Builders of small pick-and-place gantries, dispensers and test rigs need a ready-made straight axis: an enclosed linear slide module, sold without a motor. They fit their own stepper, bolt a flat tool plate to the carriage with M4 screws and run it for whole shifts.

It works indoors at 10 to 40 °C, lying flat, where dust and small chips fall on it. There is no washdown. Motors do get driven into the end of travel, and that must not break anything.

The maker is a small aluminium machining shop. It cannot harden or grind, and one fitter builds each module with hand tools, without aligning it by gauge.

**It must fit**

- NEMA 23 steppers up to 1.2 N m: 57 mm body, 47.14 mm hole square, boss 38.1 × 1.6 mm, shaft 6.35 mm.
- NEMA 17 steppers up to 0.5 N m: 42.3 mm body, 31 mm hole square, boss 22 × 2 mm, shaft 5 mm.
- Motor shafts 20 to 24 mm long.
- From below, M5 T-nuts 10 × 10 mm for slot 6 of 20-series profile. They must go in with the module complete.
- Limit switches on M4 square nuts (DIN 562), anywhere along the sides.

| Target | Value |
|---|---|
| Stroke | 190 mm |
| Payload | 10 kg, centre of gravity up to 30 mm off the centre plane |
| Thrust at the tool face | 200 N |
| Speed | 100 mm/s |
| Travel per 1.8° motor step | 0.03 mm at most |
| Size without motor | 380 × 85 × 80 mm at most |
| Mass without motor | 2.2 kg at most |
| Overrun | 1.2 N m motor stalled at either end, no damage |
| Volume | 1,500 a year |
| Cost to make | 150 euros; tooling 6,000 euros in all |

**Design reasoning**

**What the axis has to carry**

The 10 kg payload weighs 98 N. At 30 mm off centre it rolls the carriage with 98 × 0.03 = 2.9 N m. These are small loads. The hard case is the overrun, and its size depends on the drive.

**Turning motor steps into thrust**

A belt on a 20-tooth, 2 mm pulley moves 40 mm a turn. That is 0.2 mm a step, and 200 N would need 1.3 N m. A 10 mm lead screw still moves 0.05 mm a step. A 4 mm lead moves 0.02 mm and needs 1,500 rpm for 100 mm/s.

A sliding screw of that lead, at about 40% efficiency, takes 0.32 N m before drag, which leaves a NEMA 17 little in hand. A ball screw at 90% takes 200 × 0.004 / (2π × 0.9) = 0.14 N m. With about 0.05 N m for seals and bearings, the motor must give 0.19 N m. The choice is a bought 12 × 4 rolled ball screw.

The same efficiency makes the overrun severe: 1.2 × 2π × 0.9 / 0.004 = 1,700 N. That force sizes the frame.

**One rail, sunk under the screw**

Two size-12 guide blocks beside the nut take 27 + 22 + 27 = 76 mm. With the cover, gaps and carriage sides added, the module is about 99 mm wide, over the limit. One miniature rail with a long block bears 38 N m in roll and 36 N m in pitch. The payload asks 2.9 N m in roll, and thrust at the tool face, 23 mm above the screw, asks 4.6 N m in pitch. One rail is enough.

It lies under the screw. The block's top is at 27 mm, and 3.75 mm of carriage separates it from the nut's 22.5 mm seat, which puts the screw axis at 42 mm. A NEMA 23 face then needs a plate 71 mm high. With the rail on top of the 24 mm base instead of at 14 mm in a channel, the plate would reach 81 mm.

**Keeping dust off without adding length**

Bellows that fold to a sixth are 38 mm long when shut. One at each end would make the module 418 mm long. A slot along the top would let dust fall straight in. So the cover is a closed channel, and the carriage reaches round it with two wings.

The gap is 1 mm at the wings, below the skirts and under the cover's top. The wing tops stand at 65 mm, 3 mm above the cover, so a flat tool plate clears the 2.5 mm heads of the cover screws. The cover is 1.5 mm thick with skirts 18 mm deep. As a beam between its screws it sags about 0.1 mm under a 50 N hand.

**Holding 1,700 N low on a shallow base**

Both stops are rubber rings round the screw, so they put no moment on the guide. At the far stop the nut pushes the end plate outward at 42 mm, while the base's end screws sit at 9 mm. Tipping about the plate's lower edge, two M4 screws alone would each see 1,700 × 41.2 / (2 × 8.2) = 4.3 kN, above their 3 kN preload. The end plate therefore has a sole in the channel with two more screws, 12 mm inboard. The four hold 2 × 3 kN × (8.2 + 12) mm = 121 N m against 70 N m.

Screw bearings in the motor plate would meet the same problem, so they get their own block inboard. Its sole has two screw rows 33 mm apart. The row away from the motor carries 1,700 × 27 / (2 × 37.5) = 0.6 kN a screw. Friction under four screws is about 12 kN × 0.15 = 1.8 kN, barely above the thrust, so two 4 mm dowels back it up. Alone they would press on the aluminium with 1,700 / (2 × 4 × 4.1) = 52 MPa, against a yield of about 215. The motor plate then carries only the motor, on two screws.

**Bearings that line up without a gauge**

The block holds two 8 × 22 × 7 angular-contact bearings back to back. A steel retainer clamps their outer rings, and a lock nut clamps the inner ones between two spacers. At the far end a 688 bearing slides in its bore. Over 285 mm and 30 K, aluminium outgrows steel by about 0.1 mm, and a second fixed bearing would resist that.

Channel, rail groove and dowel holes are milled in one setting. The block is placed by its dowels, and both plates are keyed into the channel. The nut's seat is 0.5 mm over its body, so the nut centres itself on the screw before its flange is tightened.

**Two motors on one face**

A 42.6 mm square recess, a 38.2 mm pilot and a 22.05 mm bore lie one inside the other. The square is only 0.5 mm deep, so the NEMA 23 boss still enters its pilot by 1.1 mm. The NEMA 17 boss enters the bore by 0.8 mm. A bought jaw coupling rated 5 N m takes the 6.35 mm shaft, or the 5 mm one in a slit sleeve.

**Two dies and the rest from bar**

Base and cover are constant sections, extruded in 6063-T6, which gives the T-slots without slot milling. Two extrusion dies need less tooling money than a casting die for the base. In steel the 0.53 kg base would weigh 1.5 kg and break the mass limit. Plates, carriage and bearing block are milled from 6061-T6, since their working faces need milling anyway. Retainer, lock nut and spacers are free-cutting steel. The shop cannot grind, so rail and ball screw are bought finished.

**Building and servicing it**

1. Dowels, rail and guide block go on the base, then the bearing block with its bearings and retainer. The motor-end ring is bonded last, because it overhangs two of the block's screws.
2. The carriage is screwed to the guide block. The ball screw passes through the carriage and the bearing block, and the nut's flange screws are put in loose. Lock nut and coupling follow.
3. The end plate slides over the far bearing. The carriage is run to the motor end and the flange is tightened there; then the end plate's screws go in.
4. Motor plate and cover close the module.

A NEMA 17 is screwed to its plate from inside, before the plate goes on. No cable runs inside; switch leads follow the side slots. The nut is greased by a needle nozzle with the cover off. A tool plate that spans both wings must come off first.

**Check against the brief**

- Stroke: 190 mm between the free rings at nominal sizes, with nothing over, so not shown with tolerances. Limit switches that trip before the rings take their distance from it. Base, cover, rail and screw must grow by both; 38 mm of length is free.
- Payload: met as a static load, 2.9 of 38 N m in roll together with 4.6 of 36 N m in pitch. The life of guide, ball screw and bearings over whole shifts is to be worked out from their load ratings, then tested.
- Thrust at speed: to be tested. A 1.2 N m NEMA 23 should still give about 400 N at 1,500 rpm. A NEMA 17 loses torque with speed and has the smaller reserve over 0.19 N m.
- Step: met, 0.02 of 0.03 mm.
- Size: met, 342 × 75 × 71 mm against 380 × 85 × 80 mm.
- Mass: first estimated at 1.7 kg; the parts as drawn add up to about 1.8 kg of the 2.2 kg allowed, to be weighed.
- Overrun: to be tested, since rings, bearings and ball nut are not yet proven at 1,700 N; the static ratings of bearings and nut must be checked first. The screwed joints hold by the sums above. The rings can give 2.3 mm at the far end and 2.85 mm at the motor end before screw heads strike.
- Motors, T-nuts and switches: met. The coupling needs 16 mm of motor shaft and leaves room for 26 mm. Milled windows of 14 × 11 mm admit the T-nuts with both plates on. Switch nuts, 7 mm wide in a 7.4 mm slot, go in with the motor plate off.
- Volume: suits two extrusion dies and milled parts. The shop's hours for about six modules a working day are still to be worked out.
- Cost: not costed. Two dies, one rail and bought screw and guide sets serve it, but quotes must be set against the 150 and 6,000 euros before release.

These hazards stay open until the buyer agrees to the measures named:

- A 1.2 N m motor stalled against an obstacle at the wing tops makes 39 N m in pitch, more than the guide's 36. There the buyer must limit the current so that thrust times height above the screw stays under 18 N m.
- The sides are open for 20 mm under the skirts. The cover, 57 mm wide over a 44 mm base, stops falling dust, not blown dust or fingers, so the machine needs its own guard.
- The screw can be driven backward, so upright use needs a motor with a brake.

design.py (build123d, millimetres) builds the pieces and their assembly, and ends with product, the parts list, where each made piece names the folder of its shop programs. Its other words: bodies: what moves as one, the first standing still; joins: how the copies of a body hold; joints: a tree, each at 0 in the pose drawn; stops: copies that meet at the end of a range; couples: gears, screws, belts and cables; order: each copy with the way it comes from, and how far; show: about six seconds of the product at work; carries: the load of its use; yearly: how many are made in a year; spec: the ratings, loads, sizes and flows of such a product; tools: tool points with their payload; unit: two parts of one bought reducer or screw; tolerances: datums, sizes and fits that matter, by piece.

FILE: design.py
"""Enclosed linear slide module: a 12 x 4 ball screw over one size-12 rail, 190 stroke, sold without a motor."""

import math

from build123d import *


# x runs along the travel from the motor plate's inner face; z rises from the underside.
AXIS_Z = 42
EDGE = 0.5  # broken edges and lead-ins
CORNER_R = 1
SLIP = 0.06  # play of spigots, keys and grooves

# Metric screws: pitch, tap drill, clearance hole, counterbore, head, hexagon key
PITCH = {2.5: 0.45, 3: 0.5, 4: 0.7}
TAP_DRILL = {2.5: 2.05, 3: 2.5, 4: 3.3}
CLEAR = {2.5: 2.9, 3: 3.4, 4: 4.5}
CBORE = {2.5: 5, 3: 6, 4: 8}
HEAD = {2.5: 4.5, 3: 5.5, 4: 7}
KEY = {2.5: 2, 3: 2.5, 4: 3}
BUTTON = {3: (5.7, 1.65, 2), 4: (7.6, 2.2, 2.5)}  # ISO 7380: head, its height, hexagon key

# Base extrusion
BASE_L, BASE_W, BASE_H = 326, 44, 24
CHANNEL_W, FLOOR_Z, SEAT_Z = 30, 15, 14  # milled channel and rail groove
SIDE_SLOT_Z, SIDE_SLOT_W, SIDE_LIP = 17.5, 4.5, 1.5
SIDE_NUT_W, SIDE_NUT_H = 7.4, 2.8  # for DIN 562 M4 square nuts, slid in with the motor plate off
FOOT_SLOT_PITCH, FOOT_SLOT_W, FOOT_LIP = 20, 6.2, 1.8  # slot 6 of the 20 profile series, for M5 T-nuts 10 x 10
FOOT_ROOM_W, FOOT_FLANK, FOOT_DEPTH = 11, 1.6, 6.5  # its room: upright flanks, then 45 degrees up to the roof
WINDOW_X, WINDOW_L, WINDOW_R = 14, 14, 2.5  # lets the T-nuts into the foot slots with both plates on
PORT_PITCH, PORT_Z = 30, 9
PORT_THREAD, PORT_DRILL = 14, 16  # drilled and tapped in solid metal
DIE_R = 0.5  # corners of the extrusions

# Cover extrusion
COVER_W, COVER_H, COVER_TOP = 57, 18, 62
COVER_T = 1.5
COVER_UNDER = COVER_TOP - COVER_T
COVER_SCREW_X = (40, 328.5)
COVER_THREAD, COVER_DRILL = 4.4, 5.2
RUN_GAP = 1  # between carriage and cover, all round

# Motor plate and end plate
PLATE_W, PLATE_T, MOTOR_PLATE_H = 57, 8, 71
RIM_T = 1.5  # rim of the end plate behind the cover
PLATE_LIFT = 0.3  # the module rests on its base, never on a plate
COVER_END_GAP, SKIRT_PLAY = 0.25, 0.3  # at each end, and inside each skirt
REBATE_W = COVER_W - 2 * (COVER_T + SKIRT_PLAY)
RUN_OUT_R, RUN_OUT_Z = 2, COVER_TOP - COVER_H + DIE_R  # the rebate runs out round under each skirt
COVER_L = BASE_L + PLATE_T - RIM_T - 2 * COVER_END_GAP
PLATE_CBORE = 4.4
KEY_W = CHANNEL_W - SLIP  # each plate is centred by the channel's walls and stands on its floor
KEY_L, KEY_H = 2, 6  # the motor plate's key
NEMA23_SQUARE, NEMA23_PILOT, NEMA23_DEPTH = 47.14, 38.2, 1.7  # NEMA 23 face: its 38.1 x 1.6 boss enters 1.1
NEMA17_SQUARE, NEMA17_PILOT = 31, 22.05  # NEMA 17 face: its 22 x 2 boss enters 0.8
NEMA17_BODY, NEMA17_DEPTH, NEMA17_R = 42.6, 0.5, 2.5  # kept shallow, so that the NEMA 23 boss reaches its pilot
NEMA23_LEAD_IN, NEMA17_LEAD_IN = 0.2, 0.1  # small, so that the low bosses keep their hold
NEMA17_CBORE = 3.2  # from inside

# Carriage
CARRIAGE_X = 226
CARRIAGE_L, CARRIAGE_W = 62, 75
WING_T, WING_FOOT, WING_TOP = 8, 31, 65
LOAD_PITCH, LOAD_ROWS = 26.5, CARRIAGE_W - WING_T
LOAD_THREAD, LOAD_DRILL = 9, 11.5
ARM_TOP = COVER_TOP - COVER_H - RUN_GAP
BODY_W, BODY_TOP = 36, COVER_UNDER - RUN_GAP
PAD_W, PAD_Z, PAD_BEVEL = 38, 26, 4
PAD_FLOOR = 3  # under the heads of the guide screws
PASSAGE_D = 16  # round the screw
FLANGE_THREAD, FLANGE_DRILL = 10, 12.5

# Miniature profile rail MGN12 with a long block MGN12H
RAIL_W, RAIL_H, RAIL_L = 12, 8, 240
RAIL_PITCH, RAIL_HOLES, RAIL_HOLE_D, RAIL_CBORE = 25, 10, 3.5, 4.5
RAIL_THREAD, RAIL_DRILL = 7.5, 9.5
RACE_Z, RACE_R = 5.5, 1.1
GUIDE_W, GUIDE_L, GUIDE_STEEL_L, GUIDE_H, GUIDE_LIFT = 27, 45.4, 32.4, 13, 3
GUIDE_SQUARE, GUIDE_THREAD, GUIDE_PLAY = 20, 3.5, 0.03
GUIDE_SHIFT = 1  # toward the nut's flange: in an overrun the block's wipers stay clear of both soles
GUIDE_TOP = SEAT_Z + GUIDE_H

# Ball screw SFU1204 with machined ends
SCREW_D, LEAD, TRACK_D, TRACK_R = 12, 4, 12.4, 1.25
JOURNAL_D, STUB_D, STUB_L = 8, 6, 6.5  # the stub leaves 26 for a motor's shaft
LOCK_PITCH, LOCK_THREAD_L = 1, 10  # M8 x 1
NUT_D, NUT_L, FLANGE_D, FLANGE_T, FLANGE_FLATS = 22, 35, 42, 8, 30
FLANGE_PCD, FLANGE_ANGLE = 32, 45  # six holes, as DIN 69051 form B
GREASE_M, GREASE_L, GREASE_D, GREASE_ANGLE = 6, 8, 2, 180 - FLANGE_ANGLE / 2  # port between two holes, facing sideways and a little up
NIPPLE_AF, NIPPLE_H, NIPPLE_L, FUNNEL_D = 7, 3, 6.5, 5  # DIN 3405, greased by a needle nozzle with the cover off
NUT_PLAY = 0.02  # the nut's body is g6
NUT_SEAT_D = 22.5  # clear of the nut, which centres itself on the screw before its flange is tightened
NUT_SEAT_L = NUT_L - FLANGE_T + 1

# Bearings: bore, outside, width, inner ring's outside, outer ring's inside
FIXED = (JOURNAL_D, 22, 7, 12.5, 17.4)  # 708A
FLOATING = (JOURNAL_D, 16, 5, 10.6, 13.3)  # 688
CLIP_D, CLIP_T, CLIP_MOUTH = 12, 0.7, 5.26  # DIN 6799 size 6, clear of the 688's outer ring
CLIP_GROOVE_D, CLIP_GROOVE_W = 6, 0.75

# Soles: the bearing block and the end plate are each screwed down to the channel's floor, against the stall thrust
SOLE_TOP = PAD_Z - RUN_GAP  # the carriage passes over them
SOLE_PITCH, SOLE_END, SOLE_CBORE = 20, 5, 5.5  # screws across the channel, and from a sole's end
BLOCK_ROWS, END_ROW = (29.5, 62.5), 314  # a row of screws on each side of the block, and one inside the end plate
SOLE_T = SOLE_TOP - FLOOR_Z
SOLE_X = (BLOCK_ROWS[0] - SOLE_END, BLOCK_ROWS[1] + SOLE_END)
END_SOLE_L = BASE_L - END_ROW + SOLE_END

# Bearing block and retainer
BLOCK_X, SHOULDER_T, SPIGOT_L = 35, 2, 2
NIP = 0.6  # under the retainer's flange, so that its spigot clamps outer rings of any width tolerance
BLOCK_T = SHOULDER_T + 2 * FIXED[2] + SPIGOT_L - NIP
BLOCK_W = CHANNEL_W - 0.4  # clear of the channel's walls: two dowels square the block to the rail and back up its screws
SHOULDER_D = 18  # bears on the outer rings only
DOWEL_D, DOWEL_L, DOWEL_DEPTH = 4, 12, 6  # m6, tight in holes reamed H7 in the base
DOWEL_SLIP_D = 4.02  # the block's holes are reamed to slip over both dowels
DOWEL_DRILL, DOWEL_RUN = 3.8, 1  # pilot hole beyond the reamed length
RETAINER_W, RETAINER_T, RETAINER_R, RETAINER_SQUARE = 29, 4, 3, 22
RETAINER_THREAD, RETAINER_DRILL = 7, 8.5
BUFFER_D, BUFFER_BORE, BUFFER_L, BUFFER_SUNK = 23, 17, 5.5, 1  # 90 Shore A; gives 2 or more before a screw head strikes
BUFFER_SEAT = BUFFER_D + 0.4

# Spindle fittings
SPACER_D, SPACER_BORE, SPACER_L = 12, 8.05, 3
LOCK_AF, LOCK_L = 16, 8
LOCK_FACE_D, LOCK_BEVEL = 15.5, 30
LOCK_PAD_D, LOCK_PAD_L, SET_SCREW_L = 2.4, 1, 3
COUPLING_D, COUPLING_L, HUB_L, JAW_L, JAW_ANGLE, JAW_BORE = 20, 25, 8, 8, 50, 9
MOTOR_SHAFT_D = 6.35  # NEMA 23 shaft
SLEEVE_BORE, COLLAR_D, COLLAR_T = 5, 9, 1  # sleeve for a NEMA 17 shaft, pulled out by its collar for a NEMA 23
CLAMP_OFFSET, CLAMP_SEAT, CLAMP_SLIT = 6.3, 2.5, 1

# Stations along x
BEARING_X = BLOCK_X + SHOULDER_T
RETAINER_X = BLOCK_X + BLOCK_T + NIP
TRACK_X = BEARING_X + 2 * FIXED[2] + SPACER_L
LOCK_X = BEARING_X - SPACER_L - LOCK_L
STUB_X = LOCK_X - 1
FLOATING_X = BASE_L + BUFFER_SUNK
CLIP_X = FLOATING_X + FLOATING[2]
FLANGE_X = CARRIAGE_X + CARRIAGE_L / 2
RAIL_X = (SOLE_X[1] + BASE_L - END_SOLE_L) / 2
BUFFER_X = (RETAINER_X + RETAINER_T - BUFFER_SUNK, BASE_L + BUFFER_SUNK - BUFFER_L)
TRAVEL = (BUFFER_X[0] + BUFFER_L - (CARRIAGE_X - CARRIAGE_L / 2), BUFFER_X[1] - (FLANGE_X + FLANGE_T))


def square(side, u=0, v=0):
    """The four corners of a hole square about (u, v)."""
    return [(u + a * side / 2, v + b * side / 2) for a, b in ((-1, -1), (1, -1), (1, 1), (-1, 1))]


# Hole patterns: (y, z) on the end faces, (x, y) on the level ones
PORTS = [(s * PORT_PITCH / 2, PORT_Z) for s in (-1, 1)]
NEMA23_HOLES = square(NEMA23_SQUARE, 0, AXIS_Z)
NEMA17_HOLES = square(NEMA17_SQUARE, 0, AXIS_Z)
RETAINER_HOLES = square(RETAINER_SQUARE)
FLANGE_HOLES = [(s * FLANGE_PCD / 2 * math.cos(math.radians(a)), FLANGE_PCD / 2 * math.sin(math.radians(a)))
                for a in (FLANGE_ANGLE, -FLANGE_ANGLE, 0) for s in (-1, 1)]
FLANGE_SCREWS = FLANGE_HOLES[:4]  # the four corner holes
GUIDE_HOLES, GUIDE_SCREWS = square(GUIDE_SQUARE), square(GUIDE_SQUARE, GUIDE_SHIFT)
LOAD_HOLES = [(s * k * LOAD_PITCH, s * LOAD_ROWS / 2) for s in (-1, 1) for k in (-1, 0, 1)]
RAIL_SCREWS = [(RAIL_X + (k - (RAIL_HOLES - 1) / 2) * RAIL_PITCH, 0) for k in range(RAIL_HOLES)]
FOOT_SLOT_Y = (-FOOT_SLOT_PITCH / 2, FOOT_SLOT_PITCH / 2)
BLOCK_SCREWS = [(x, s * SOLE_PITCH / 2) for x in BLOCK_ROWS for s in (-1, 1)]
END_SCREWS = [(END_ROW, s * SOLE_PITCH / 2) for s in (-1, 1)]
DOWELS = [(x, 0) for x in BLOCK_ROWS]
GREASE_PORT = Rot(0, 0, GREASE_ANGLE) * Pos(FLANGE_D / 2, 0, FLANGE_T / 2) * Rot(0, 90, 0)  # its mouth, on the nut

UP = (Align.CENTER, Align.CENTER, Align.MIN)
DOWN = (Align.CENTER, Align.CENTER, Align.MAX)
ON_FOOT = (Align.CENTER, Align.MIN)


def across(x, way=1):
    """The plane across the travel at x, facing +x or -x; its second axis is z."""
    return Plane((x, 0, 0), x_dir=(0, way, 0), z_dir=(way, 0, 0))


def level(z, way=1):
    """The level plane at z, facing up or down; its first axis is x."""
    return Plane((0, 0, z), x_dir=(1, 0, 0), z_dir=(0, 0, way))


def on_axis(x, way=1):
    """A place on the screw's axis, with z along the travel and y up."""
    return across(x, way).location * Pos(0, AXIS_Z)


def bore(d, depth, lead_in=0.0):
    """A cutter for a hole that goes down from z = 0, with a 45 degree lead-in."""
    with BuildPart(mode=Mode.PRIVATE) as tool:
        Cylinder(d / 2, depth, align=DOWN)
        if lead_in:
            Cone(d / 2, d / 2 + lead_in, lead_in, align=DOWN)
    return tool.part


def tapped(m, thread, drill):
    """A cutter for a blind tapped hole that goes down from z = 0."""
    with BuildPart(mode=Mode.PRIVATE) as tool:
        Cylinder(m / 2, thread, align=DOWN)
        Cylinder(TAP_DRILL[m] / 2, drill, align=DOWN)
    return tool.part


def dowel_hole(d):
    """A cutter for a blind reamed hole that goes down from z = 0."""
    with BuildPart(mode=Mode.PRIVATE) as tool:
        add(bore(d, DOWEL_DEPTH, EDGE))
        add(bore(DOWEL_DRILL, DOWEL_DEPTH + DOWEL_RUN))
    return tool.part


def base_section(stock=0.0):
    """The base's section in (y, z), with machining stock in the channel."""
    with BuildSketch(mode=Mode.PRIVATE) as section:
        Rectangle(BASE_W, BASE_H, align=ON_FOOT)
        with Locations(*[(y, 0) for y in FOOT_SLOT_Y]):
            Rectangle(FOOT_SLOT_W, FOOT_LIP, align=ON_FOOT, mode=Mode.SUBTRACT)
            with Locations((0, FOOT_LIP)):
                Rectangle(FOOT_ROOM_W, FOOT_FLANK, align=ON_FOOT, mode=Mode.SUBTRACT)
            with Locations((0, FOOT_LIP + FOOT_FLANK)):
                Trapezoid(FOOT_ROOM_W, FOOT_DEPTH - FOOT_LIP - FOOT_FLANK, 45, align=ON_FOOT, mode=Mode.SUBTRACT)
        for side in (-1, 1):
            with Locations((side * (BASE_W - SIDE_LIP) / 2, SIDE_SLOT_Z)):
                Rectangle(SIDE_LIP, SIDE_SLOT_W, mode=Mode.SUBTRACT)
            with Locations((side * (BASE_W / 2 - SIDE_LIP - SIDE_NUT_H / 2), SIDE_SLOT_Z)):
                Rectangle(SIDE_NUT_H, SIDE_NUT_W, mode=Mode.SUBTRACT)
        fillet(section.vertices(), DIE_R)
        with Locations((0, FLOOR_Z + stock)):
            Rectangle(CHANNEL_W - 2 * stock, BASE_H, align=ON_FOOT, mode=Mode.SUBTRACT)
    return section.sketch


def make_base():
    with BuildPart() as base:
        extrude(across(0) * base_section(), BASE_L)
        with BuildSketch(across(0)):  # groove for the MGN12 rail
            with Locations((0, SEAT_Z)):
                Rectangle(RAIL_W + SLIP, FLOOR_Z - SEAT_Z, align=ON_FOOT)
        extrude(amount=BASE_L, mode=Mode.SUBTRACT)
        with Locations(level(SEAT_Z)):
            with Locations(*RAIL_SCREWS):
                add(tapped(3, RAIL_THREAD, RAIL_DRILL), mode=Mode.SUBTRACT)
            with Locations(*DOWELS):
                add(dowel_hole(DOWEL_D), mode=Mode.SUBTRACT)
        with Locations(level(FLOOR_Z)):  # M4 for the soles, through into the foot slots
            with Locations(*BLOCK_SCREWS, *END_SCREWS):
                add(bore(4, FLOOR_Z - FOOT_LIP), mode=Mode.SUBTRACT)
        with BuildSketch():
            with Locations(*[(WINDOW_X, y) for y in FOOT_SLOT_Y]):
                RectangleRounded(WINDOW_L, FOOT_ROOM_W, WINDOW_R)
        extrude(amount=FOOT_LIP + DIE_R, mode=Mode.SUBTRACT)
        with Locations(across(0, -1), across(BASE_L)):
            with Locations(*PORTS):
                add(tapped(4, PORT_THREAD, PORT_DRILL), mode=Mode.SUBTRACT)
    return base.part


def cover_section():
    """The cover's section in (y, z), hanging from its top face."""
    with BuildSketch(mode=Mode.PRIVATE) as section:
        Rectangle(COVER_W, COVER_H, align=(Align.CENTER, Align.MAX))
        with Locations((0, -COVER_T)):
            Rectangle(COVER_W - 2 * COVER_T, COVER_H, align=(Align.CENTER, Align.MAX), mode=Mode.SUBTRACT)
        fillet(section.vertices(), DIE_R)
    return section.sketch


def make_cover():
    with BuildPart() as cover:
        extrude(across(0) * cover_section(), COVER_L)
        with Locations(*[(x - COVER_END_GAP, 0) for x in COVER_SCREW_X]):
            Hole(CLEAR[2.5] / 2, COVER_T)
    return cover.part


def plate_blank(height):
    """An end plate from x = 0 to its thickness, with its edges broken."""
    with BuildPart(mode=Mode.PRIVATE) as plate:
        with BuildSketch(across(0)):
            with Locations((0, PLATE_LIFT)):
                RectangleRounded(PLATE_W, height - PLATE_LIFT, CORNER_R, align=ON_FOOT)
        extrude(amount=PLATE_T)
        ends = plate.faces().filter_by(Axis.X)
        chamfer([edge for face in ends for edge in face.edges()], EDGE)
    return plate.part


def plate_key(height, length):
    """The key that lies in the base's channel, standing on z = 0."""
    with BuildPart(mode=Mode.PRIVATE) as key:
        with BuildSketch():
            with Locations((0, FLOOR_Z)):
                RectangleRounded(KEY_W, height, CORNER_R, align=ON_FOOT)
        extrude(amount=length)
        chamfer(key.edges().group_by(Axis.Z)[-1], EDGE)
    return key.part


def make_motor_plate():
    """x = 0 is the motor's face."""
    with BuildPart() as plate:
        add(plate_blank(MOTOR_PLATE_H))
        with BuildSketch(across(0)):
            with Locations((0, AXIS_Z)):
                RectangleRounded(NEMA17_BODY, NEMA17_BODY, NEMA17_R)
        extrude(amount=NEMA17_DEPTH, mode=Mode.SUBTRACT)
        with Locations(on_axis(NEMA17_DEPTH, -1)):
            add(bore(NEMA23_PILOT, NEMA23_DEPTH - NEMA17_DEPTH, NEMA23_LEAD_IN), mode=Mode.SUBTRACT)
        with Locations(on_axis(NEMA23_DEPTH, -1)):
            add(bore(NEMA17_PILOT, PLATE_T, NEMA17_LEAD_IN), mode=Mode.SUBTRACT)
        with Locations(across(0, -1)):
            with Locations(*NEMA23_HOLES):
                Hole(4 / 2, PLATE_T)
            with Locations(*PORTS):
                CounterBoreHole(CLEAR[4] / 2, CBORE[4] / 2, PLATE_CBORE, PLATE_T)
        with Locations(across(PLATE_T)):
            with Locations(*NEMA17_HOLES):
                CounterBoreHole(CLEAR[3] / 2, CBORE[3] / 2, NEMA17_CBORE, PLATE_T)
            add(plate_key(KEY_H, KEY_L))
    return plate.part


def make_end_plate():
    """x = 0 is the face that meets the base."""
    with BuildPart() as plate:
        add(plate_blank(COVER_TOP))
        with BuildSketch(across(0)) as rebate:  # for the cover
            with Locations((0, RUN_OUT_Z - RUN_OUT_R)):
                Rectangle(2 * PLATE_W, 2 * COVER_H, align=ON_FOOT)
            RectangleRounded(REBATE_W, COVER_UNDER, CORNER_R, align=ON_FOOT, mode=Mode.SUBTRACT)
            fillet(rebate.vertices().group_by(Axis.Y)[0], RUN_OUT_R)
        extrude(amount=PLATE_T - RIM_T, mode=Mode.SUBTRACT)
        with Locations(across(0, -1)):
            add(plate_key(SOLE_T, END_SOLE_L))  # its key is its sole
            with Locations((0, AXIS_Z)):  # the buffer's recess
                add(bore(BUFFER_SEAT, BUFFER_SUNK), mode=Mode.SUBTRACT)
        with Locations(across(BUFFER_SUNK, -1)):
            with Locations((0, AXIS_Z)):  # H7 seat in which the 688 bearing floats
                add(bore(FLOATING[1], PLATE_T, EDGE), mode=Mode.SUBTRACT)
        with Locations(across(PLATE_T)):
            with Locations(*PORTS):
                CounterBoreHole(CLEAR[4] / 2, CBORE[4] / 2, PLATE_CBORE, PLATE_T)
        with Locations(*[(x - BASE_L, y, SOLE_TOP) for x, y in END_SCREWS]):
            CounterBoreHole(CLEAR[4] / 2, CBORE[4] / 2, SOLE_CBORE, SOLE_T)
        with Locations((COVER_SCREW_X[1] - BASE_L, 0, COVER_UNDER)):
            add(tapped(2.5, COVER_THREAD, COVER_DRILL), mode=Mode.SUBTRACT)
    return plate.part


def make_carriage():
    """About its middle in x, at its true height."""
    with BuildPart() as carriage:
        with BuildSketch(level(WING_FOOT)):
            RectangleRounded(CARRIAGE_L, CARRIAGE_W, CORNER_R)
        extrude(amount=WING_TOP - WING_FOOT)
        with BuildSketch(across(0)):  # way for the cover and its skirts
            with Locations((0, ARM_TOP)):
                Rectangle(CARRIAGE_W - 2 * WING_T, WING_TOP, align=ON_FOOT)
            Rectangle(BODY_W, BODY_TOP, align=ON_FOOT, mode=Mode.SUBTRACT)
        extrude(amount=CARRIAGE_L, both=True, mode=Mode.SUBTRACT)
        levels = carriage.edges().group_by(Axis.Z)
        chamfer(levels[-1], EDGE)
        with BuildSketch(across(0)) as pad:  # pad with a groove for the MGN12H block
            with Locations((0, PAD_Z)):
                Rectangle(PAD_W, WING_FOOT - PAD_Z, align=ON_FOOT)
            chamfer(pad.vertices().group_by(Axis.Y)[0], PAD_BEVEL)
            Rectangle(GUIDE_W + SLIP, GUIDE_TOP, align=ON_FOOT, mode=Mode.SUBTRACT)
        extrude(amount=CARRIAGE_L / 2, both=True)
        with Locations(level(WING_TOP)):
            with Locations(*LOAD_HOLES):
                add(tapped(4, LOAD_THREAD, LOAD_DRILL), mode=Mode.SUBTRACT)
                add(bore(4, LOAD_THREAD, EDGE), mode=Mode.SUBTRACT)
        with Locations(level(BODY_TOP)):
            with Locations(*GUIDE_SCREWS):
                CounterBoreHole(CLEAR[3] / 2, CBORE[3] / 2, BODY_TOP - GUIDE_TOP - PAD_FLOOR, BODY_TOP)
        with Locations(across(CARRIAGE_L / 2)):
            with Locations((0, AXIS_Z)):  # clearance seat and bolt circle of the SFU1204 nut
                add(bore(PASSAGE_D, CARRIAGE_L), mode=Mode.SUBTRACT)
                add(bore(NUT_SEAT_D, NUT_SEAT_L, EDGE), mode=Mode.SUBTRACT)
                with Locations(*FLANGE_SCREWS):
                    add(tapped(4, FLANGE_THREAD, FLANGE_DRILL), mode=Mode.SUBTRACT)
    return carriage.part


def make_bearing_block():
    """x = 0 is the face toward the coupling; at its true height."""
    with BuildPart() as block:
        with BuildSketch(level(FLOOR_Z)):
            with Locations((SOLE_X[0] - BLOCK_X, 0)):
                RectangleRounded(SOLE_X[1] - SOLE_X[0], BLOCK_W, CORNER_R, align=(Align.MIN, Align.CENTER))
        extrude(amount=SOLE_T)
        with BuildSketch(level(SOLE_TOP)):
            Rectangle(BLOCK_T, BLOCK_W, align=(Align.MIN, Align.CENTER))
        extrude(amount=COVER_UNDER - SOLE_TOP)
        levels = block.edges().group_by(Axis.Z)
        chamfer(levels[0] + levels[-1], EDGE)
        with Locations(across(BLOCK_T)):
            with Locations((0, AXIS_Z)):  # H7 seat of the 708A pair
                add(bore(SHOULDER_D, BLOCK_T), mode=Mode.SUBTRACT)
                add(bore(FIXED[1], BLOCK_T - SHOULDER_T, EDGE), mode=Mode.SUBTRACT)
                with Locations(*RETAINER_HOLES):
                    add(tapped(3, RETAINER_THREAD, RETAINER_DRILL), mode=Mode.SUBTRACT)
        with Locations(*[(x - BLOCK_X, y, SOLE_TOP) for x, y in BLOCK_SCREWS]):
            CounterBoreHole(CLEAR[4] / 2, CBORE[4] / 2, SOLE_CBORE, SOLE_T)
        with Locations(level(FLOOR_Z, -1)):
            with Locations(*[(x - BLOCK_X, y) for x, y in DOWELS]):
                add(dowel_hole(DOWEL_SLIP_D), mode=Mode.SUBTRACT)
        with Locations((COVER_SCREW_X[0] - BLOCK_X, 0, COVER_UNDER)):
            add(tapped(2.5, COVER_THREAD, COVER_DRILL), mode=Mode.SUBTRACT)
    return block.part


def make_retainer():
    """z = 0 is the flange's face toward the bearing block."""
    with BuildPart() as retainer:
        with BuildSketch():
            RectangleRounded(RETAINER_W, RETAINER_W, RETAINER_R)
        extrude(amount=RETAINER_T)
        Cylinder((FIXED[1] - SLIP) / 2, SPIGOT_L, align=DOWN)
        chamfer(retainer.edges().group_by(Axis.Z)[0], EDGE)
        with Locations((0, 0, RETAINER_T)):
            CounterBoreHole(SHOULDER_D / 2, BUFFER_SEAT / 2, BUFFER_SUNK)
            with Locations(*RETAINER_HOLES):
                Hole(CLEAR[3] / 2)
    return retainer.part


def ring(d, inside, length):
    with BuildPart(mode=Mode.PRIVATE) as part:
        Cylinder(d / 2, length, align=UP)
        Hole(inside / 2)
    return part.part


def make_buffer():
    return ring(BUFFER_D, BUFFER_BORE, BUFFER_L)


def make_spacer():
    return ring(SPACER_D, SPACER_BORE, SPACER_L)


def make_lock_nut():
    reach = LOCK_AF / 4
    drop = reach * math.tan(math.radians(LOCK_BEVEL))
    r = LOCK_FACE_D / 2
    with BuildPart() as nut:
        with BuildSketch():
            RegularPolygon(LOCK_AF / 2, 6, major_radius=False)
        extrude(amount=LOCK_L)
        with BuildSketch(Plane.XZ):
            Polygon((0, 0), (r, 0), (r + reach, drop), (r + reach, LOCK_L - drop), (r, LOCK_L), (0, LOCK_L), align=None)
        revolve(axis=Axis.Z, mode=Mode.INTERSECT)
        Hole(JOURNAL_D / 2)
        with Locations(Plane((0, LOCK_AF / 2, LOCK_L / 2), z_dir=(0, 1, 0))):
            add(bore(3, LOCK_AF / 2), mode=Mode.SUBTRACT)
    return nut.part


def make_lock_pad():  # keeps the set screw off the thread
    with BuildPart() as pad:
        Cylinder(LOCK_PAD_D / 2, LOCK_PAD_L, align=UP)
    return pad.part


# Bought parts, to their catalogue sizes

def rail_section(play=0.0):
    with BuildSketch(mode=Mode.PRIVATE) as section:
        Rectangle(RAIL_W + 2 * play, RAIL_H + play, align=ON_FOOT)
        chamfer(section.vertices(), EDGE)
        with Locations((-RAIL_W / 2, RACE_Z), (RAIL_W / 2, RACE_Z)):
            Circle(RACE_R - play, mode=Mode.SUBTRACT)
    return section.sketch


def make_rail():
    with BuildPart() as rail:
        extrude(across(0) * rail_section(), RAIL_L / 2, both=True)
        with Locations((0, 0, RAIL_H)):
            with GridLocations(RAIL_PITCH, 0, RAIL_HOLES, 1):
                CounterBoreHole(RAIL_HOLE_D / 2, CBORE[3] / 2, RAIL_CBORE)
    return rail.part


def make_guide_block():
    """z = 0 is the rail's foot. A steel body between two end caps with their wipers."""
    with BuildPart() as block:
        with Locations((0, 0, GUIDE_LIFT)):
            Box(GUIDE_STEEL_L, GUIDE_W, GUIDE_H - GUIDE_LIFT, align=UP)
            Box(GUIDE_L - 2, GUIDE_W - EDGE, GUIDE_H - GUIDE_LIFT - EDGE, align=UP)
            Box(GUIDE_L, GUIDE_W - 2 * EDGE, GUIDE_H - GUIDE_LIFT - 2 * EDGE, align=UP)
        extrude(across(0) * rail_section(GUIDE_PLAY), GUIDE_L, both=True, mode=Mode.SUBTRACT)
        with Locations(level(GUIDE_H)):
            with Locations(*GUIDE_HOLES):
                add(tapped(3, GUIDE_THREAD, GUIDE_THREAD + 1), mode=Mode.SUBTRACT)
    return block.part


def make_ball_screw():
    """Along z, which counts from the motor plate as x does."""
    track_l, end = FLOATING_X - TRACK_X, BASE_L + PLATE_T
    with BuildPart(mode=Mode.PRIVATE) as turn:
        with BuildLine() as path:
            Helix(LEAD, LEAD, TRACK_D / 2)
        with BuildSketch(Plane.XZ):
            with Locations((TRACK_D / 2, 0)):
                Circle(TRACK_R)
        sweep(path=path.line, is_frenet=True)
    with BuildPart() as screw:
        with Locations((0, 0, TRACK_X)):
            Cylinder(SCREW_D / 2, track_l, align=UP, rotation=(0, 0, 45))
            with Locations(*[(0, 0, (k - 1.25) * LEAD) for k in range(int(track_l / LEAD) + 3)]):
                add(turn.part, mode=Mode.SUBTRACT)
        with Locations((0, 0, STUB_X)):
            Cylinder(JOURNAL_D / 2, end - STUB_X, align=UP)
            Cylinder(STUB_D / 2, STUB_L, align=DOWN)
        ends = screw.edges().filter_by(GeomType.CIRCLE).group_by(Axis.Z)
        chamfer(ends[0] + ends[-1], EDGE)
        with Locations((0, 0, CLIP_X)):
            add(ring(SCREW_D, CLIP_GROOVE_D, CLIP_GROOVE_W), mode=Mode.SUBTRACT)
    return screw.part


def make_ball_nut():
    """z = 0 is the flange's seating face."""
    with BuildPart() as nut:
        with BuildSketch():
            Circle(FLANGE_D / 2)
            Rectangle(FLANGE_D, FLANGE_FLATS, mode=Mode.INTERSECT)
            with Locations(*FLANGE_HOLES):
                Circle(CLEAR[4] / 2, mode=Mode.SUBTRACT)
        extrude(amount=FLANGE_T)
        Cylinder((NUT_D - NUT_PLAY) / 2, NUT_L - FLANGE_T, align=DOWN)
        chamfer(nut.edges().group_by(Axis.Z)[0], EDGE)
        with Locations((0, 0, FLANGE_T)):  # the wiper lies just under the face
            CounterBoreHole(SCREW_D / 2 + 0.05, PASSAGE_D / 2, EDGE)
        with Locations(GREASE_PORT):
            CounterBoreHole(GREASE_D / 2, GREASE_M / 2, GREASE_L, FLANGE_D / 2)
    return nut.part


def make_grease_nipple():
    """DIN 3405; z = 0 is the underside of its head."""
    with BuildPart() as nipple:
        with BuildSketch():
            RegularPolygon(NIPPLE_AF / 2, 6, major_radius=False, rotation=30)
        extrude(amount=NIPPLE_H)
        Cylinder(GREASE_M / 2, NIPPLE_L, align=DOWN)
        chamfer(nipple.edges().group_by(Axis.Z)[0], EDGE)
        with Locations((0, 0, NIPPLE_H)):  # the ball and spring that shut it are left out
            CounterSinkHole(GREASE_D / 2, FUNNEL_D / 2, counter_sink_angle=120)
    return nipple.part


def make_inner_ring(size):
    inside, _, width, shoulder, _ = size
    return ring(shoulder, inside, width)


def make_outer_ring(size):
    """With its shields."""
    _, outside, width, inner, shoulder = size
    with BuildPart() as outer:
        add(ring(outside, inner + 0.1, width))
        with Locations(level(0, -1), level(width)):
            add(bore(shoulder, 0.3), mode=Mode.SUBTRACT)
    return outer.part


def make_circlip():
    """DIN 6799."""
    with BuildPart() as clip:
        with BuildSketch():
            Circle(CLIP_D / 2)
            Circle(CLIP_GROOVE_D / 2, mode=Mode.SUBTRACT)
            Rectangle(CLIP_D, CLIP_MOUTH, align=(Align.MIN, Align.CENTER), mode=Mode.SUBTRACT)
        extrude(amount=CLIP_T)
    return clip.part


def jaws(angles):
    """Sectors of the coupling's jaws, one about each angle."""
    half = math.tan(math.radians(JAW_ANGLE / 2)) * COUPLING_D
    with BuildSketch(mode=Mode.PRIVATE) as sectors:
        for angle in angles:
            Polygon((0, 0), (COUPLING_D, -half), (COUPLING_D, half), align=None, rotation=angle)
        Circle(COUPLING_D / 2, mode=Mode.INTERSECT)
        Circle(JAW_BORE / 2, mode=Mode.SUBTRACT)
    return sectors.sketch


def make_hub(shaft):
    """A clamping hub of the jaw coupling; z = 0 is its outer end."""
    with BuildPart() as hub:
        add(ring(COUPLING_D, shaft, HUB_L))
        extrude(level(HUB_L) * jaws((90, 270)), JAW_L, dir=(0, 0, 1))
        Box(COUPLING_D, CLAMP_SLIT, HUB_L, align=(Align.MIN, Align.CENTER, Align.MIN), mode=Mode.SUBTRACT)
        with Locations(Plane((CLAMP_OFFSET, CLAMP_SEAT, HUB_L / 2), z_dir=(0, 1, 0))):
            Cylinder(CBORE[2.5] / 2, COUPLING_D, align=UP, mode=Mode.SUBTRACT)
            add(bore(CLEAR[2.5], CLAMP_SEAT), mode=Mode.SUBTRACT)
            add(bore(2.5, COUPLING_D), mode=Mode.SUBTRACT)
    return hub.part


def make_spider():
    with BuildPart() as spider:
        with BuildSketch():
            Circle(COUPLING_D / 2 - 0.2)
            add(jaws((0, 90, 180, 270)), mode=Mode.SUBTRACT)
            Circle(MOTOR_SHAFT_D / 2 + 0.3, mode=Mode.SUBTRACT)
        extrude(amount=COUPLING_L - 2 * HUB_L)
    return spider.part


def make_shaft_sleeve():
    """Slit along its length; z = 0 is the underside of its collar."""
    with BuildPart() as sleeve:
        Cylinder(MOTOR_SHAFT_D / 2, HUB_L, align=UP)
        Cylinder(COLLAR_D / 2, COLLAR_T, align=DOWN)
        Hole(SLEEVE_BORE / 2)
        Box(COLLAR_D, CLAMP_SLIT, 2 * HUB_L, align=(Align.MIN, Align.CENTER, Align.CENTER), mode=Mode.SUBTRACT)
    return sleeve.part


def socket(key, depth):
    with BuildPart(mode=Mode.PRIVATE) as tool:
        with BuildSketch():
            RegularPolygon(key / 2, 6, major_radius=False)
        extrude(amount=-depth)
    return tool.part


def make_cap_screw(m, length):
    """ISO 4762."""
    with BuildPart() as screw:
        Cylinder(HEAD[m] / 2, m, align=UP)
        Cylinder(m / 2, length, align=DOWN)
        ends = screw.edges().filter_by(GeomType.CIRCLE).group_by(Axis.Z)
        chamfer(ends[0] + ends[-1], m / 10)
        with Locations((0, 0, m)):
            add(socket(KEY[m], 0.55 * m), mode=Mode.SUBTRACT)
    return screw.part


def make_button_screw(m, length):
    """ISO 7380."""
    head, height, key = BUTTON[m]
    rim, crown = (head / 2, 0.15 * height), (0.62 * key, height)
    with BuildPart() as screw:
        with BuildSketch(Plane.XZ):
            with BuildLine():
                Polyline(crown, (0, height), (0, -length), (0.4 * m, -length), (m / 2, m / 10 - length), (m / 2, 0), (head / 2, 0), rim)
                RadiusArc(rim, crown, -0.6 * head)
            make_face()
        revolve(axis=Axis.Z)
        with Locations((0, 0, height)):
            add(socket(key, 0.6 * height), mode=Mode.SUBTRACT)
    return screw.part


def make_set_screw(m, length):
    """ISO 4026."""
    with BuildPart() as screw:
        Cylinder(m / 2, length, align=DOWN)
        chamfer(screw.edges().group_by(Axis.Z)[0], 0.12 * m)
        add(socket(m / 2, 0.4 * m), mode=Mode.SUBTRACT)
    return screw.part


def make_dowel():
    """ISO 2338."""
    with BuildPart() as dowel:
        Cylinder(DOWEL_D / 2, DOWEL_L, align=UP)
        chamfer(dowel.edges().filter_by(GeomType.CIRCLE), 0.4)
    return dowel.part

if __name__ == "__main__":
    buffer, spacer, dowel = make_buffer(), make_spacer(), make_dowel()
    fixed_inner, fixed_outer = make_inner_ring(FIXED), make_outer_ring(FIXED)
    m3x10, m4x16, m4x12 = make_cap_screw(3, 10), make_cap_screw(4, 16), make_cap_screw(4, 12)
    m3x6, m25x5, m25x8 = make_cap_screw(3, 6), make_cap_screw(2.5, 5), make_cap_screw(2.5, 8)
    button_m3x10, button_m4x16 = make_button_screw(3, 10), make_button_screw(4, 16)
    hubs = (on_axis(STUB_X, -1), on_axis(STUB_X - COUPLING_L) * Rot(0, 0, 90))
    plate_seats = (across(PLATE_CBORE - PLATE_T, -1), across(BASE_L + PLATE_T - PLATE_CBORE))
    assembly = Compound(children=[
        Location() * make_base(),  # Base-1
        Pos(COVER_END_GAP, 0, COVER_TOP) * make_cover(),  # Cover-1
        Pos(-PLATE_T, 0, 0) * make_motor_plate(),  # Motor plate-1
        Pos(BASE_L, 0, 0) * make_end_plate(),  # End plate-1
        *[seat.location * Pos(y, z) * m4x16 for seat in plate_seats for y, z in PORTS],  # Plate screw
        *[Pos(x, y, SOLE_TOP - SOLE_CBORE) * m4x12 for x, y in END_SCREWS],  # Sole screw
        *[Pos(x, 0, COVER_TOP) * m25x5 for x in COVER_SCREW_X],  # Cover screw
        Pos(RAIL_X, 0, SEAT_Z) * make_rail(),  # Rail-1
        *[Pos(x, y, SEAT_Z + RAIL_H - RAIL_CBORE) * m3x10 for x, y in RAIL_SCREWS],  # Rail screw
        *[Pos(x, y, SEAT_Z - DOWEL_DEPTH) * dowel for x, y in DOWELS],  # Dowel
        Pos(BLOCK_X, 0, 0) * make_bearing_block(),  # Bearing block-1
        *[Pos(x, y, SOLE_TOP - SOLE_CBORE) * m4x12 for x, y in BLOCK_SCREWS],  # Block screw
        *[on_axis(BEARING_X + k * FIXED[2]) * fixed_outer for k in (0, 1)],  # Fixed bearing outer
        *[on_axis(BEARING_X + k * FIXED[2]) * fixed_inner for k in (0, 1)],  # Fixed bearing inner
        on_axis(RETAINER_X) * make_retainer(),  # Retainer-1
        *[on_axis(RETAINER_X + RETAINER_T) * Pos(u, v) * button_m3x10 for u, v in RETAINER_HOLES],  # Retainer screw
        *[on_axis(x) * buffer for x in BUFFER_X],  # Buffer
        on_axis(FLOATING_X) * make_outer_ring(FLOATING),  # Floating bearing outer-1
        on_axis(FLOATING_X) * make_inner_ring(FLOATING),  # Floating bearing inner-1
        on_axis(CLIP_X) * make_circlip(),  # Circlip-1
        on_axis(0) * make_ball_screw(),  # Ball screw-1
        *[on_axis(x - SPACER_L) * spacer for x in (TRACK_X, BEARING_X)],  # Spacer
        on_axis(LOCK_X) * make_lock_nut(),  # Lock nut-1
        Pos(LOCK_X + LOCK_L / 2, 0, AXIS_Z + JOURNAL_D / 2) * make_lock_pad(),  # Lock pad-1
        Pos(LOCK_X + LOCK_L / 2, 0, AXIS_Z + JOURNAL_D / 2 + LOCK_PAD_L + SET_SCREW_L) * make_set_screw(3, SET_SCREW_L),  # Set screw-1
        hubs[0] * make_hub(STUB_D),  # Screw hub-1
        hubs[1] * make_hub(MOTOR_SHAFT_D),  # Motor hub-1
        hubs[1] * make_shaft_sleeve(),  # Shaft sleeve-1
        on_axis(STUB_X - HUB_L, -1) * make_spider(),  # Spider-1
        *[hub * Pos(CLAMP_OFFSET, CLAMP_SEAT, HUB_L / 2) * Rot(-90, 0, 0) * m25x8 for hub in hubs],  # Clamp screw
        Pos(CARRIAGE_X + GUIDE_SHIFT, 0, SEAT_Z) * make_guide_block(),  # Guide block-1
        Pos(CARRIAGE_X, 0, 0) * make_carriage(),  # Carriage-1
        *[Pos(CARRIAGE_X + x, y, GUIDE_TOP + PAD_FLOOR) * m3x6 for x, y in GUIDE_SCREWS],  # Guide screw
        on_axis(FLANGE_X) * make_ball_nut(),  # Ball nut-1
        on_axis(FLANGE_X) * GREASE_PORT * make_grease_nipple(),  # Grease nipple-1
        *[on_axis(FLANGE_X + FLANGE_T) * Pos(u, v) * button_m4x16 for u, v in FLANGE_SCREWS],  # Flange screw
    ])


def copies(name, count, first=1):
    return [f"{name}-{k}" for k in range(first, first + count)]


def made(folder, material, finish, **more):
    return {"folder": folder, "material": material, "finish": finish, **more}


def thread(male, d, pitch, start, end):
    return {"male": male, "d": d, "pitch": pitch, "from": start, "to": end}


def fit(at, size, position):
    return {"at": at, "size": size, "position": position}


def put(names, way, travel, **more):
    return {"put": names, "from": way, "travel": travel, **more}


FAR, MOTOR, ABOVE = [1, 0, 0], [-1, 0, 0], [0, 0, 1]
GREASE_WAY = [0, math.cos(math.radians(GREASE_ANGLE)), math.sin(math.radians(GREASE_ANGLE))]
GUIDE = f"miniature linear guide MGN12H, rail {RAIL_L} long with one long block"
BALL_SCREW = f"rolled ball screw SFU1204 C7 with six-hole flanged nut, ends machined, {BASE_L + PLATE_T - STUB_X + STUB_L:g} long"
COUPLING = "clamping jaw coupling D20 L25, bores 6 and 6.35, 5 N m"
ANGULAR = "angular-contact ball bearing 708A-2RZ 8x22x7, matched back to back"
CLAMP_THREAD = [thread(False, 2.5, PITCH[2.5], [CLAMP_OFFSET, -CLAMP_SLIT / 2, HUB_L / 2], [CLAMP_OFFSET, -7, HUB_L / 2])]
BORE_ZONE, DOWEL_ZONE = 0.04, 0.025  # position zones of the bores on the screw's axis, and of the dowel holes
BASE_DOWELS = [[x, y, SEAT_Z - DOWEL_DEPTH / 2] for x, y in DOWELS]
BLOCK_DOWELS = [[x - BLOCK_X, y, FLOOR_Z + DOWEL_DEPTH / 2] for x, y in DOWELS]
PAYLOAD_KG, THRUST_N = 10, 200
STALL_N = 1700  # a 1.2 N m motor driven into a stop
# Both stops lie on the screw's axis and put no moment on the guide block, which bears 36 N m in pitch and yaw and 38 in roll.
# Where a tool can strike an obstacle, the buyer sets the motor's current so that thrust x height above the screw stays under 18 N m.

product = {
    "name": "Enclosed linear slide module",
    "yearly": 1500,
    "pieces": {
        "Base": made("base", "aluminium 6063-T6", "aluminium"),
        "Cover": made("cover", "aluminium 6063-T6", "aluminium"),
        "Motor plate": made("motor_plate", "aluminium 6061-T6", "#30312d anodised"),
        "End plate": made("end_plate", "aluminium 6061-T6", "#30312d anodised"),
        "Carriage": made("carriage", "aluminium 6061-T6", "#30312d anodised"),
        "Bearing block": made("bearing_block", "aluminium 6061-T6", "aluminium"),
        "Retainer": made("retainer", "free-cutting steel 11SMnPb30", "blackened steel"),
        "Spacer": made("spacer", "free-cutting steel 11SMnPb30", "blackened steel"),
        "Lock nut": made("lock_nut", "free-cutting steel 11SMnPb30", "blackened steel"),
        "Lock pad": made("lock_pad", "brass C360", "brass"),
        "Buffer": made("buffer", "rubber NBR", "black rubber"),
        "Rail": {"bought": GUIDE, "material": "steel", "finish": "steel", "grams": 156},
        "Guide block": {"bought": GUIDE, "material": "steel", "finish": "steel", "grams": 54,
                        "threads": [thread(False, 3, PITCH[3], [x, y, GUIDE_H], [x, y, GUIDE_H - GUIDE_THREAD]) for x, y in GUIDE_HOLES]},
        "Ball screw": {"bought": BALL_SCREW, "material": "steel", "finish": "steel", "grams": 222,
                       "threads": [thread(True, JOURNAL_D, LOCK_PITCH, [0, 0, STUB_X], [0, 0, STUB_X + LOCK_THREAD_L])]},
        "Ball nut": {"bought": BALL_SCREW, "material": "steel", "finish": "steel", "grams": 115,
                     "threads": [thread(False, GREASE_M, 1, list(GREASE_PORT.position), list((GREASE_PORT * Pos(0, 0, -GREASE_L)).position))]},
        "Grease nipple": {"bought": "funnel grease nipple DIN 3405 M6 x 1", "material": "steel", "finish": "zinc steel", "grams": 2,
                          "threads": [thread(True, GREASE_M, 1, [0, 0, 0], [0, 0, -NIPPLE_L])]},
        "Fixed bearing outer": {"bought": ANGULAR, "material": "steel", "finish": "steel", "grams": 8},
        "Fixed bearing inner": {"bought": ANGULAR, "material": "steel", "finish": "steel", "grams": 4},
        "Floating bearing outer": {"bought": "BEARING 688"},
        "Floating bearing inner": {"bought": "BEARING 688"},
        "Circlip": {"bought": "DIN6799 6"},
        "Screw hub": {"bought": COUPLING, "material": "aluminium", "finish": "aluminium", "grams": 7.5, "threads": CLAMP_THREAD},
        "Motor hub": {"bought": COUPLING, "material": "aluminium", "finish": "aluminium", "grams": 7.5, "threads": CLAMP_THREAD},
        "Spider": {"bought": COUPLING, "material": "TPU", "finish": "red plastic", "grams": 1.4},
        "Shaft sleeve": {"bought": "slit reducing sleeve 5 x 6.35 x 8 with collar", "material": "brass", "finish": "brass", "grams": 1.1},
        # The cap screws are of class 12.9; those of M4 are tightened to 2.5 N m, about 3 kN.
        "Clamp screw": {"bought": "ISO4762 M2.5x8", "finish": "blackened steel"},
        "Plate screw": {"bought": "ISO4762 M4x16", "finish": "blackened steel"},
        "Cover screw": {"bought": "ISO4762 M2.5x5", "finish": "blackened steel"},
        "Rail screw": {"bought": "ISO4762 M3x10", "finish": "blackened steel"},
        "Block screw": {"bought": "ISO4762 M4x12", "finish": "blackened steel"},
        "Sole screw": {"bought": "ISO4762 M4x12", "finish": "blackened steel"},
        "Retainer screw": {"bought": "ISO7380 M3x10", "finish": "blackened steel"},
        "Guide screw": {"bought": "ISO4762 M3x6", "finish": "blackened steel"},
        "Flange screw": {"bought": "ISO7380 M4x16", "finish": "blackened steel"},
        "Set screw": {"bought": "ISO4026 M3x3", "finish": "blackened steel"},
        "Dowel": {"bought": "ISO2338 4x12"},
    },
    "bodies": {
        "frame": ["Base-1"],
        "carriage": ["Carriage-1", "Guide block-1", "Ball nut-1", "Grease nipple-1", *copies("Guide screw", 4), *copies("Flange screw", 4)],
        "spindle": ["Ball screw-1", *copies("Fixed bearing inner", 2), "Floating bearing inner-1", "Circlip-1", *copies("Spacer", 2),
                    "Lock nut-1", "Lock pad-1", "Set screw-1", "Screw hub-1", "Motor hub-1", "Shaft sleeve-1", "Spider-1", *copies("Clamp screw", 2)],
    },
    # Each dowel is shut in between two blind holes. Rail, guide, flange, retainer, block, sole and plate screws
    # are set with medium thread locker, which is left out of the joins
    "joins": [
        ["Buffer-1", "Retainer-1", "glue"],
        ["Buffer-2", "End plate-1", "glue"],
        ["Floating bearing inner-1", "Ball screw-1", "press"],  # a k5 journal, drawn at its nominal size
        ["Circlip-1", "Ball screw-1", "snap"],
        ["Screw hub-1", "Ball screw-1", "clamp"],
        ["Motor hub-1", "Shaft sleeve-1", "clamp"],
    ],
    "joints": [
        {"name": "travel", "type": "slide", "on": "frame", "moves": "carriage", "at": [CARRIAGE_X, 0, SEAT_Z + RACE_Z], "axis": FAR, "range": list(TRAVEL)},
        {"name": "screw", "type": "hinge", "on": "frame", "moves": "spindle", "at": [BEARING_X + FIXED[2], 0, AXIS_Z], "axis": FAR},
    ],
    "stops": [
        {"joint": "travel", "at": TRAVEL[0], "between": ["Carriage-1", "Buffer-1"]},
        {"joint": "travel", "at": TRAVEL[1], "between": ["Ball nut-1", "Buffer-2"]},
    ],
    # A right-hand screw that turns forward draws its nut toward the motor.
    "couples": [{"follows": "screw", "drive": "travel", "ratio": -360 / LEAD, "between": ["Ball screw-1", "Ball nut-1"], "unit": True}],
    # A bare axis: motor, driver, limit switches and their cables are the buyer's, so it has no drives and no supply.
    # The sides are open under the skirts: the machine that takes it needs a guard, and a motor brake if it stands upright.
    "tools": [{"on": "Carriage-1", "at": [CARRIAGE_X, 0, WING_TOP], "payload_kg": PAYLOAD_KG}],
    "carries": [{"on": ["Carriage-1"], "newtons": PAYLOAD_KG * 9.81}],
    # Bearing seats and motor pilots are placed from the faces and dowels by which their pieces stand in the channel.
    "tolerances": {
        "Base": {"datums": [[RAIL_X, SOLE_PITCH / 2, FLOOR_Z], [RAIL_X, RAIL_W / 2 + SLIP / 2, (SEAT_Z + FLOOR_Z) / 2], BASE_DOWELS[0]],
                 "features": [fit(at, "H7", DOWEL_ZONE) for at in BASE_DOWELS]},
        "Bearing block": {"datums": [[BLOCK_T / 2, SOLE_PITCH / 2, FLOOR_Z], *BLOCK_DOWELS],
                          "features": [fit([BLOCK_T / 2, FIXED[1] / 2, AXIS_Z], "H7", BORE_ZONE), *[fit(at, "H7", DOWEL_ZONE) for at in BLOCK_DOWELS]]},
        "End plate": {"datums": [[-END_SOLE_L / 2, 0, FLOOR_Z], [-END_SOLE_L / 2, KEY_W / 2, FLOOR_Z + SOLE_T / 2], [0, 0, PORT_Z]],
                      "features": [fit([PLATE_T / 2, FLOATING[1] / 2, AXIS_Z], "H7", BORE_ZONE)]},
        "Motor plate": {"datums": [[PLATE_T, 0, PORT_Z], [PLATE_T + KEY_L / 2, 0, FLOOR_Z], [PLATE_T + KEY_L / 2, KEY_W / 2, FLOOR_Z + KEY_H / 2]],
                        "features": [fit([PLATE_T / 2, NEMA17_PILOT / 2, AXIS_Z], "H8", BORE_ZONE),
                                     fit([(NEMA17_DEPTH + NEMA23_DEPTH) / 2, NEMA23_PILOT / 2, AXIS_Z], "H8", BORE_ZONE)]},
    },
    # Dowels and keys line the bearings up. The nut is set to them: its flange screws stay loose until the screw runs in both supports.
    "order": [
        {"put": ["Base-1"]},
        put(copies("Dowel", 2), ABOVE, 20),
        put(["Rail-1"], ABOVE, 20),
        put(copies("Rail screw", RAIL_HOLES), ABOVE, 25),  # with the rail's datum side pressed to the wall of its groove
        put(["Guide block-1"], FAR, 130),
        {"group": "fixed support", "steps": [
            {"put": ["Bearing block-1"]},
            put(["Fixed bearing outer-1", "Fixed bearing inner-1"], FAR, 25),
            put(["Fixed bearing outer-2", "Fixed bearing inner-2"], FAR, 20),
            put(["Retainer-1"], FAR, 10),
            put(copies("Retainer screw", 4), FAR, 15),  # crosswise, to 0.6 N m
        ]},
        put(["@fixed support"], ABOVE, 30),
        put(copies("Block screw", 4), ABOVE, 55),
        put(["Buffer-1"], FAR, 10),
        put(["Carriage-1"], ABOVE, 45),
        put(copies("Guide screw", 4), ABOVE, 45),  # with the carriage pressed to the block's datum side
        {"group": "ball screw", "steps": [
            {"put": ["Ball screw-1", "Ball nut-1"]},
            put(["Grease nipple-1"], GREASE_WAY, 10),
            put(["Spacer-1"], MOTOR, 40),
            put(["Floating bearing outer-1", "Floating bearing inner-1"], FAR, 15),
            put(["Circlip-1"], [0, -1, 0], 15),
        ]},
        put(["@ball screw"], FAR, 320),
        put(copies("Flange screw", 4), FAR, 85),  # left loose
        put(["Spacer-2"], MOTOR, 45),
        put(["Lock nut-1"], MOTOR, 40),
        put(["Lock pad-1"], ABOVE, 20),
        put(["Set screw-1"], ABOVE, 20),
        {"group": "coupling", "steps": [
            {"put": ["Screw hub-1"]},
            put(["Spider-1"], MOTOR, 15),
            put(["Motor hub-1"], MOTOR, 15),
            put(["Shaft sleeve-1"], MOTOR, 15),
            put(["Clamp screw-1"], ABOVE, 20),
            put(["Clamp screw-2"], [0, -1, 0], 20),
        ]},
        put(["@coupling"], MOTOR, 35),  # each clamp screw is tightened once its shaft is in
        {"group": "far end", "steps": [{"put": ["End plate-1"]}, put(["Buffer-2"], MOTOR, 10)]},
        put(["@far end"], FAR, 30),  # then the carriage is run to the motor end, and the flange screws are tightened there
        put(copies("Plate screw", 2, 3), FAR, 25),  # with the carriage run back until the nut's flange is 10 short of the sole
        put(copies("Sole screw", 2), ABOVE, 55),
        put(["Motor plate-1"], MOTOR, 15),
        put(copies("Plate screw", 2), MOTOR, 25),
        put(["Cover-1"], ABOVE, 35),
        put(copies("Cover screw", 2), ABOVE, 20),
    ],
    "show": [
        {"move": {"travel": TRAVEL[0]}, "seconds": 1.6},
        {"move": {"travel": TRAVEL[0] / 2}, "seconds": 0.9},
        {"move": {"travel": TRAVEL[1]}, "seconds": 1.5},
        {"move": {"travel": TRAVEL[0] / 2}, "seconds": 1.5},
        {"move": {"travel": 0}, "seconds": 0.9},
    ],
    "spec": {
        "size": [BASE_L + 2 * PLATE_T, CARRIAGE_W, MOTOR_PLATE_H],
        "grams": 1700,
        "mates": [["Motor plate-1", "NEMA 23"], ["Motor plate-1", "NEMA 17"]],
        # Rated: what the buyer's 1.2 N m NEMA 23 stepper still gives at 1500 rpm, an estimate
        "work": [{"drive": "screw", "by": "motor", "out": "travel", "travel": TRAVEL[1] - TRAVEL[0], "newtons": THRUST_N, "rated": 400}],
        "loads": [{"on": "Carriage-1", "newtons": THRUST_N, "way": FAR, "at": [CARRIAGE_X, 0, WING_TOP]},
                  {"on": "End plate-1", "newtons": STALL_N, "way": FAR, "at": [FLOATING_X, (BUFFER_D + BUFFER_BORE) / 4, AXIS_Z]},
                  {"on": "Bearing block-1", "newtons": STALL_N, "way": MOTOR, "at": [BEARING_X, (FIXED[1] + SHOULDER_D) / 4, AXIS_Z]}],
    },
}
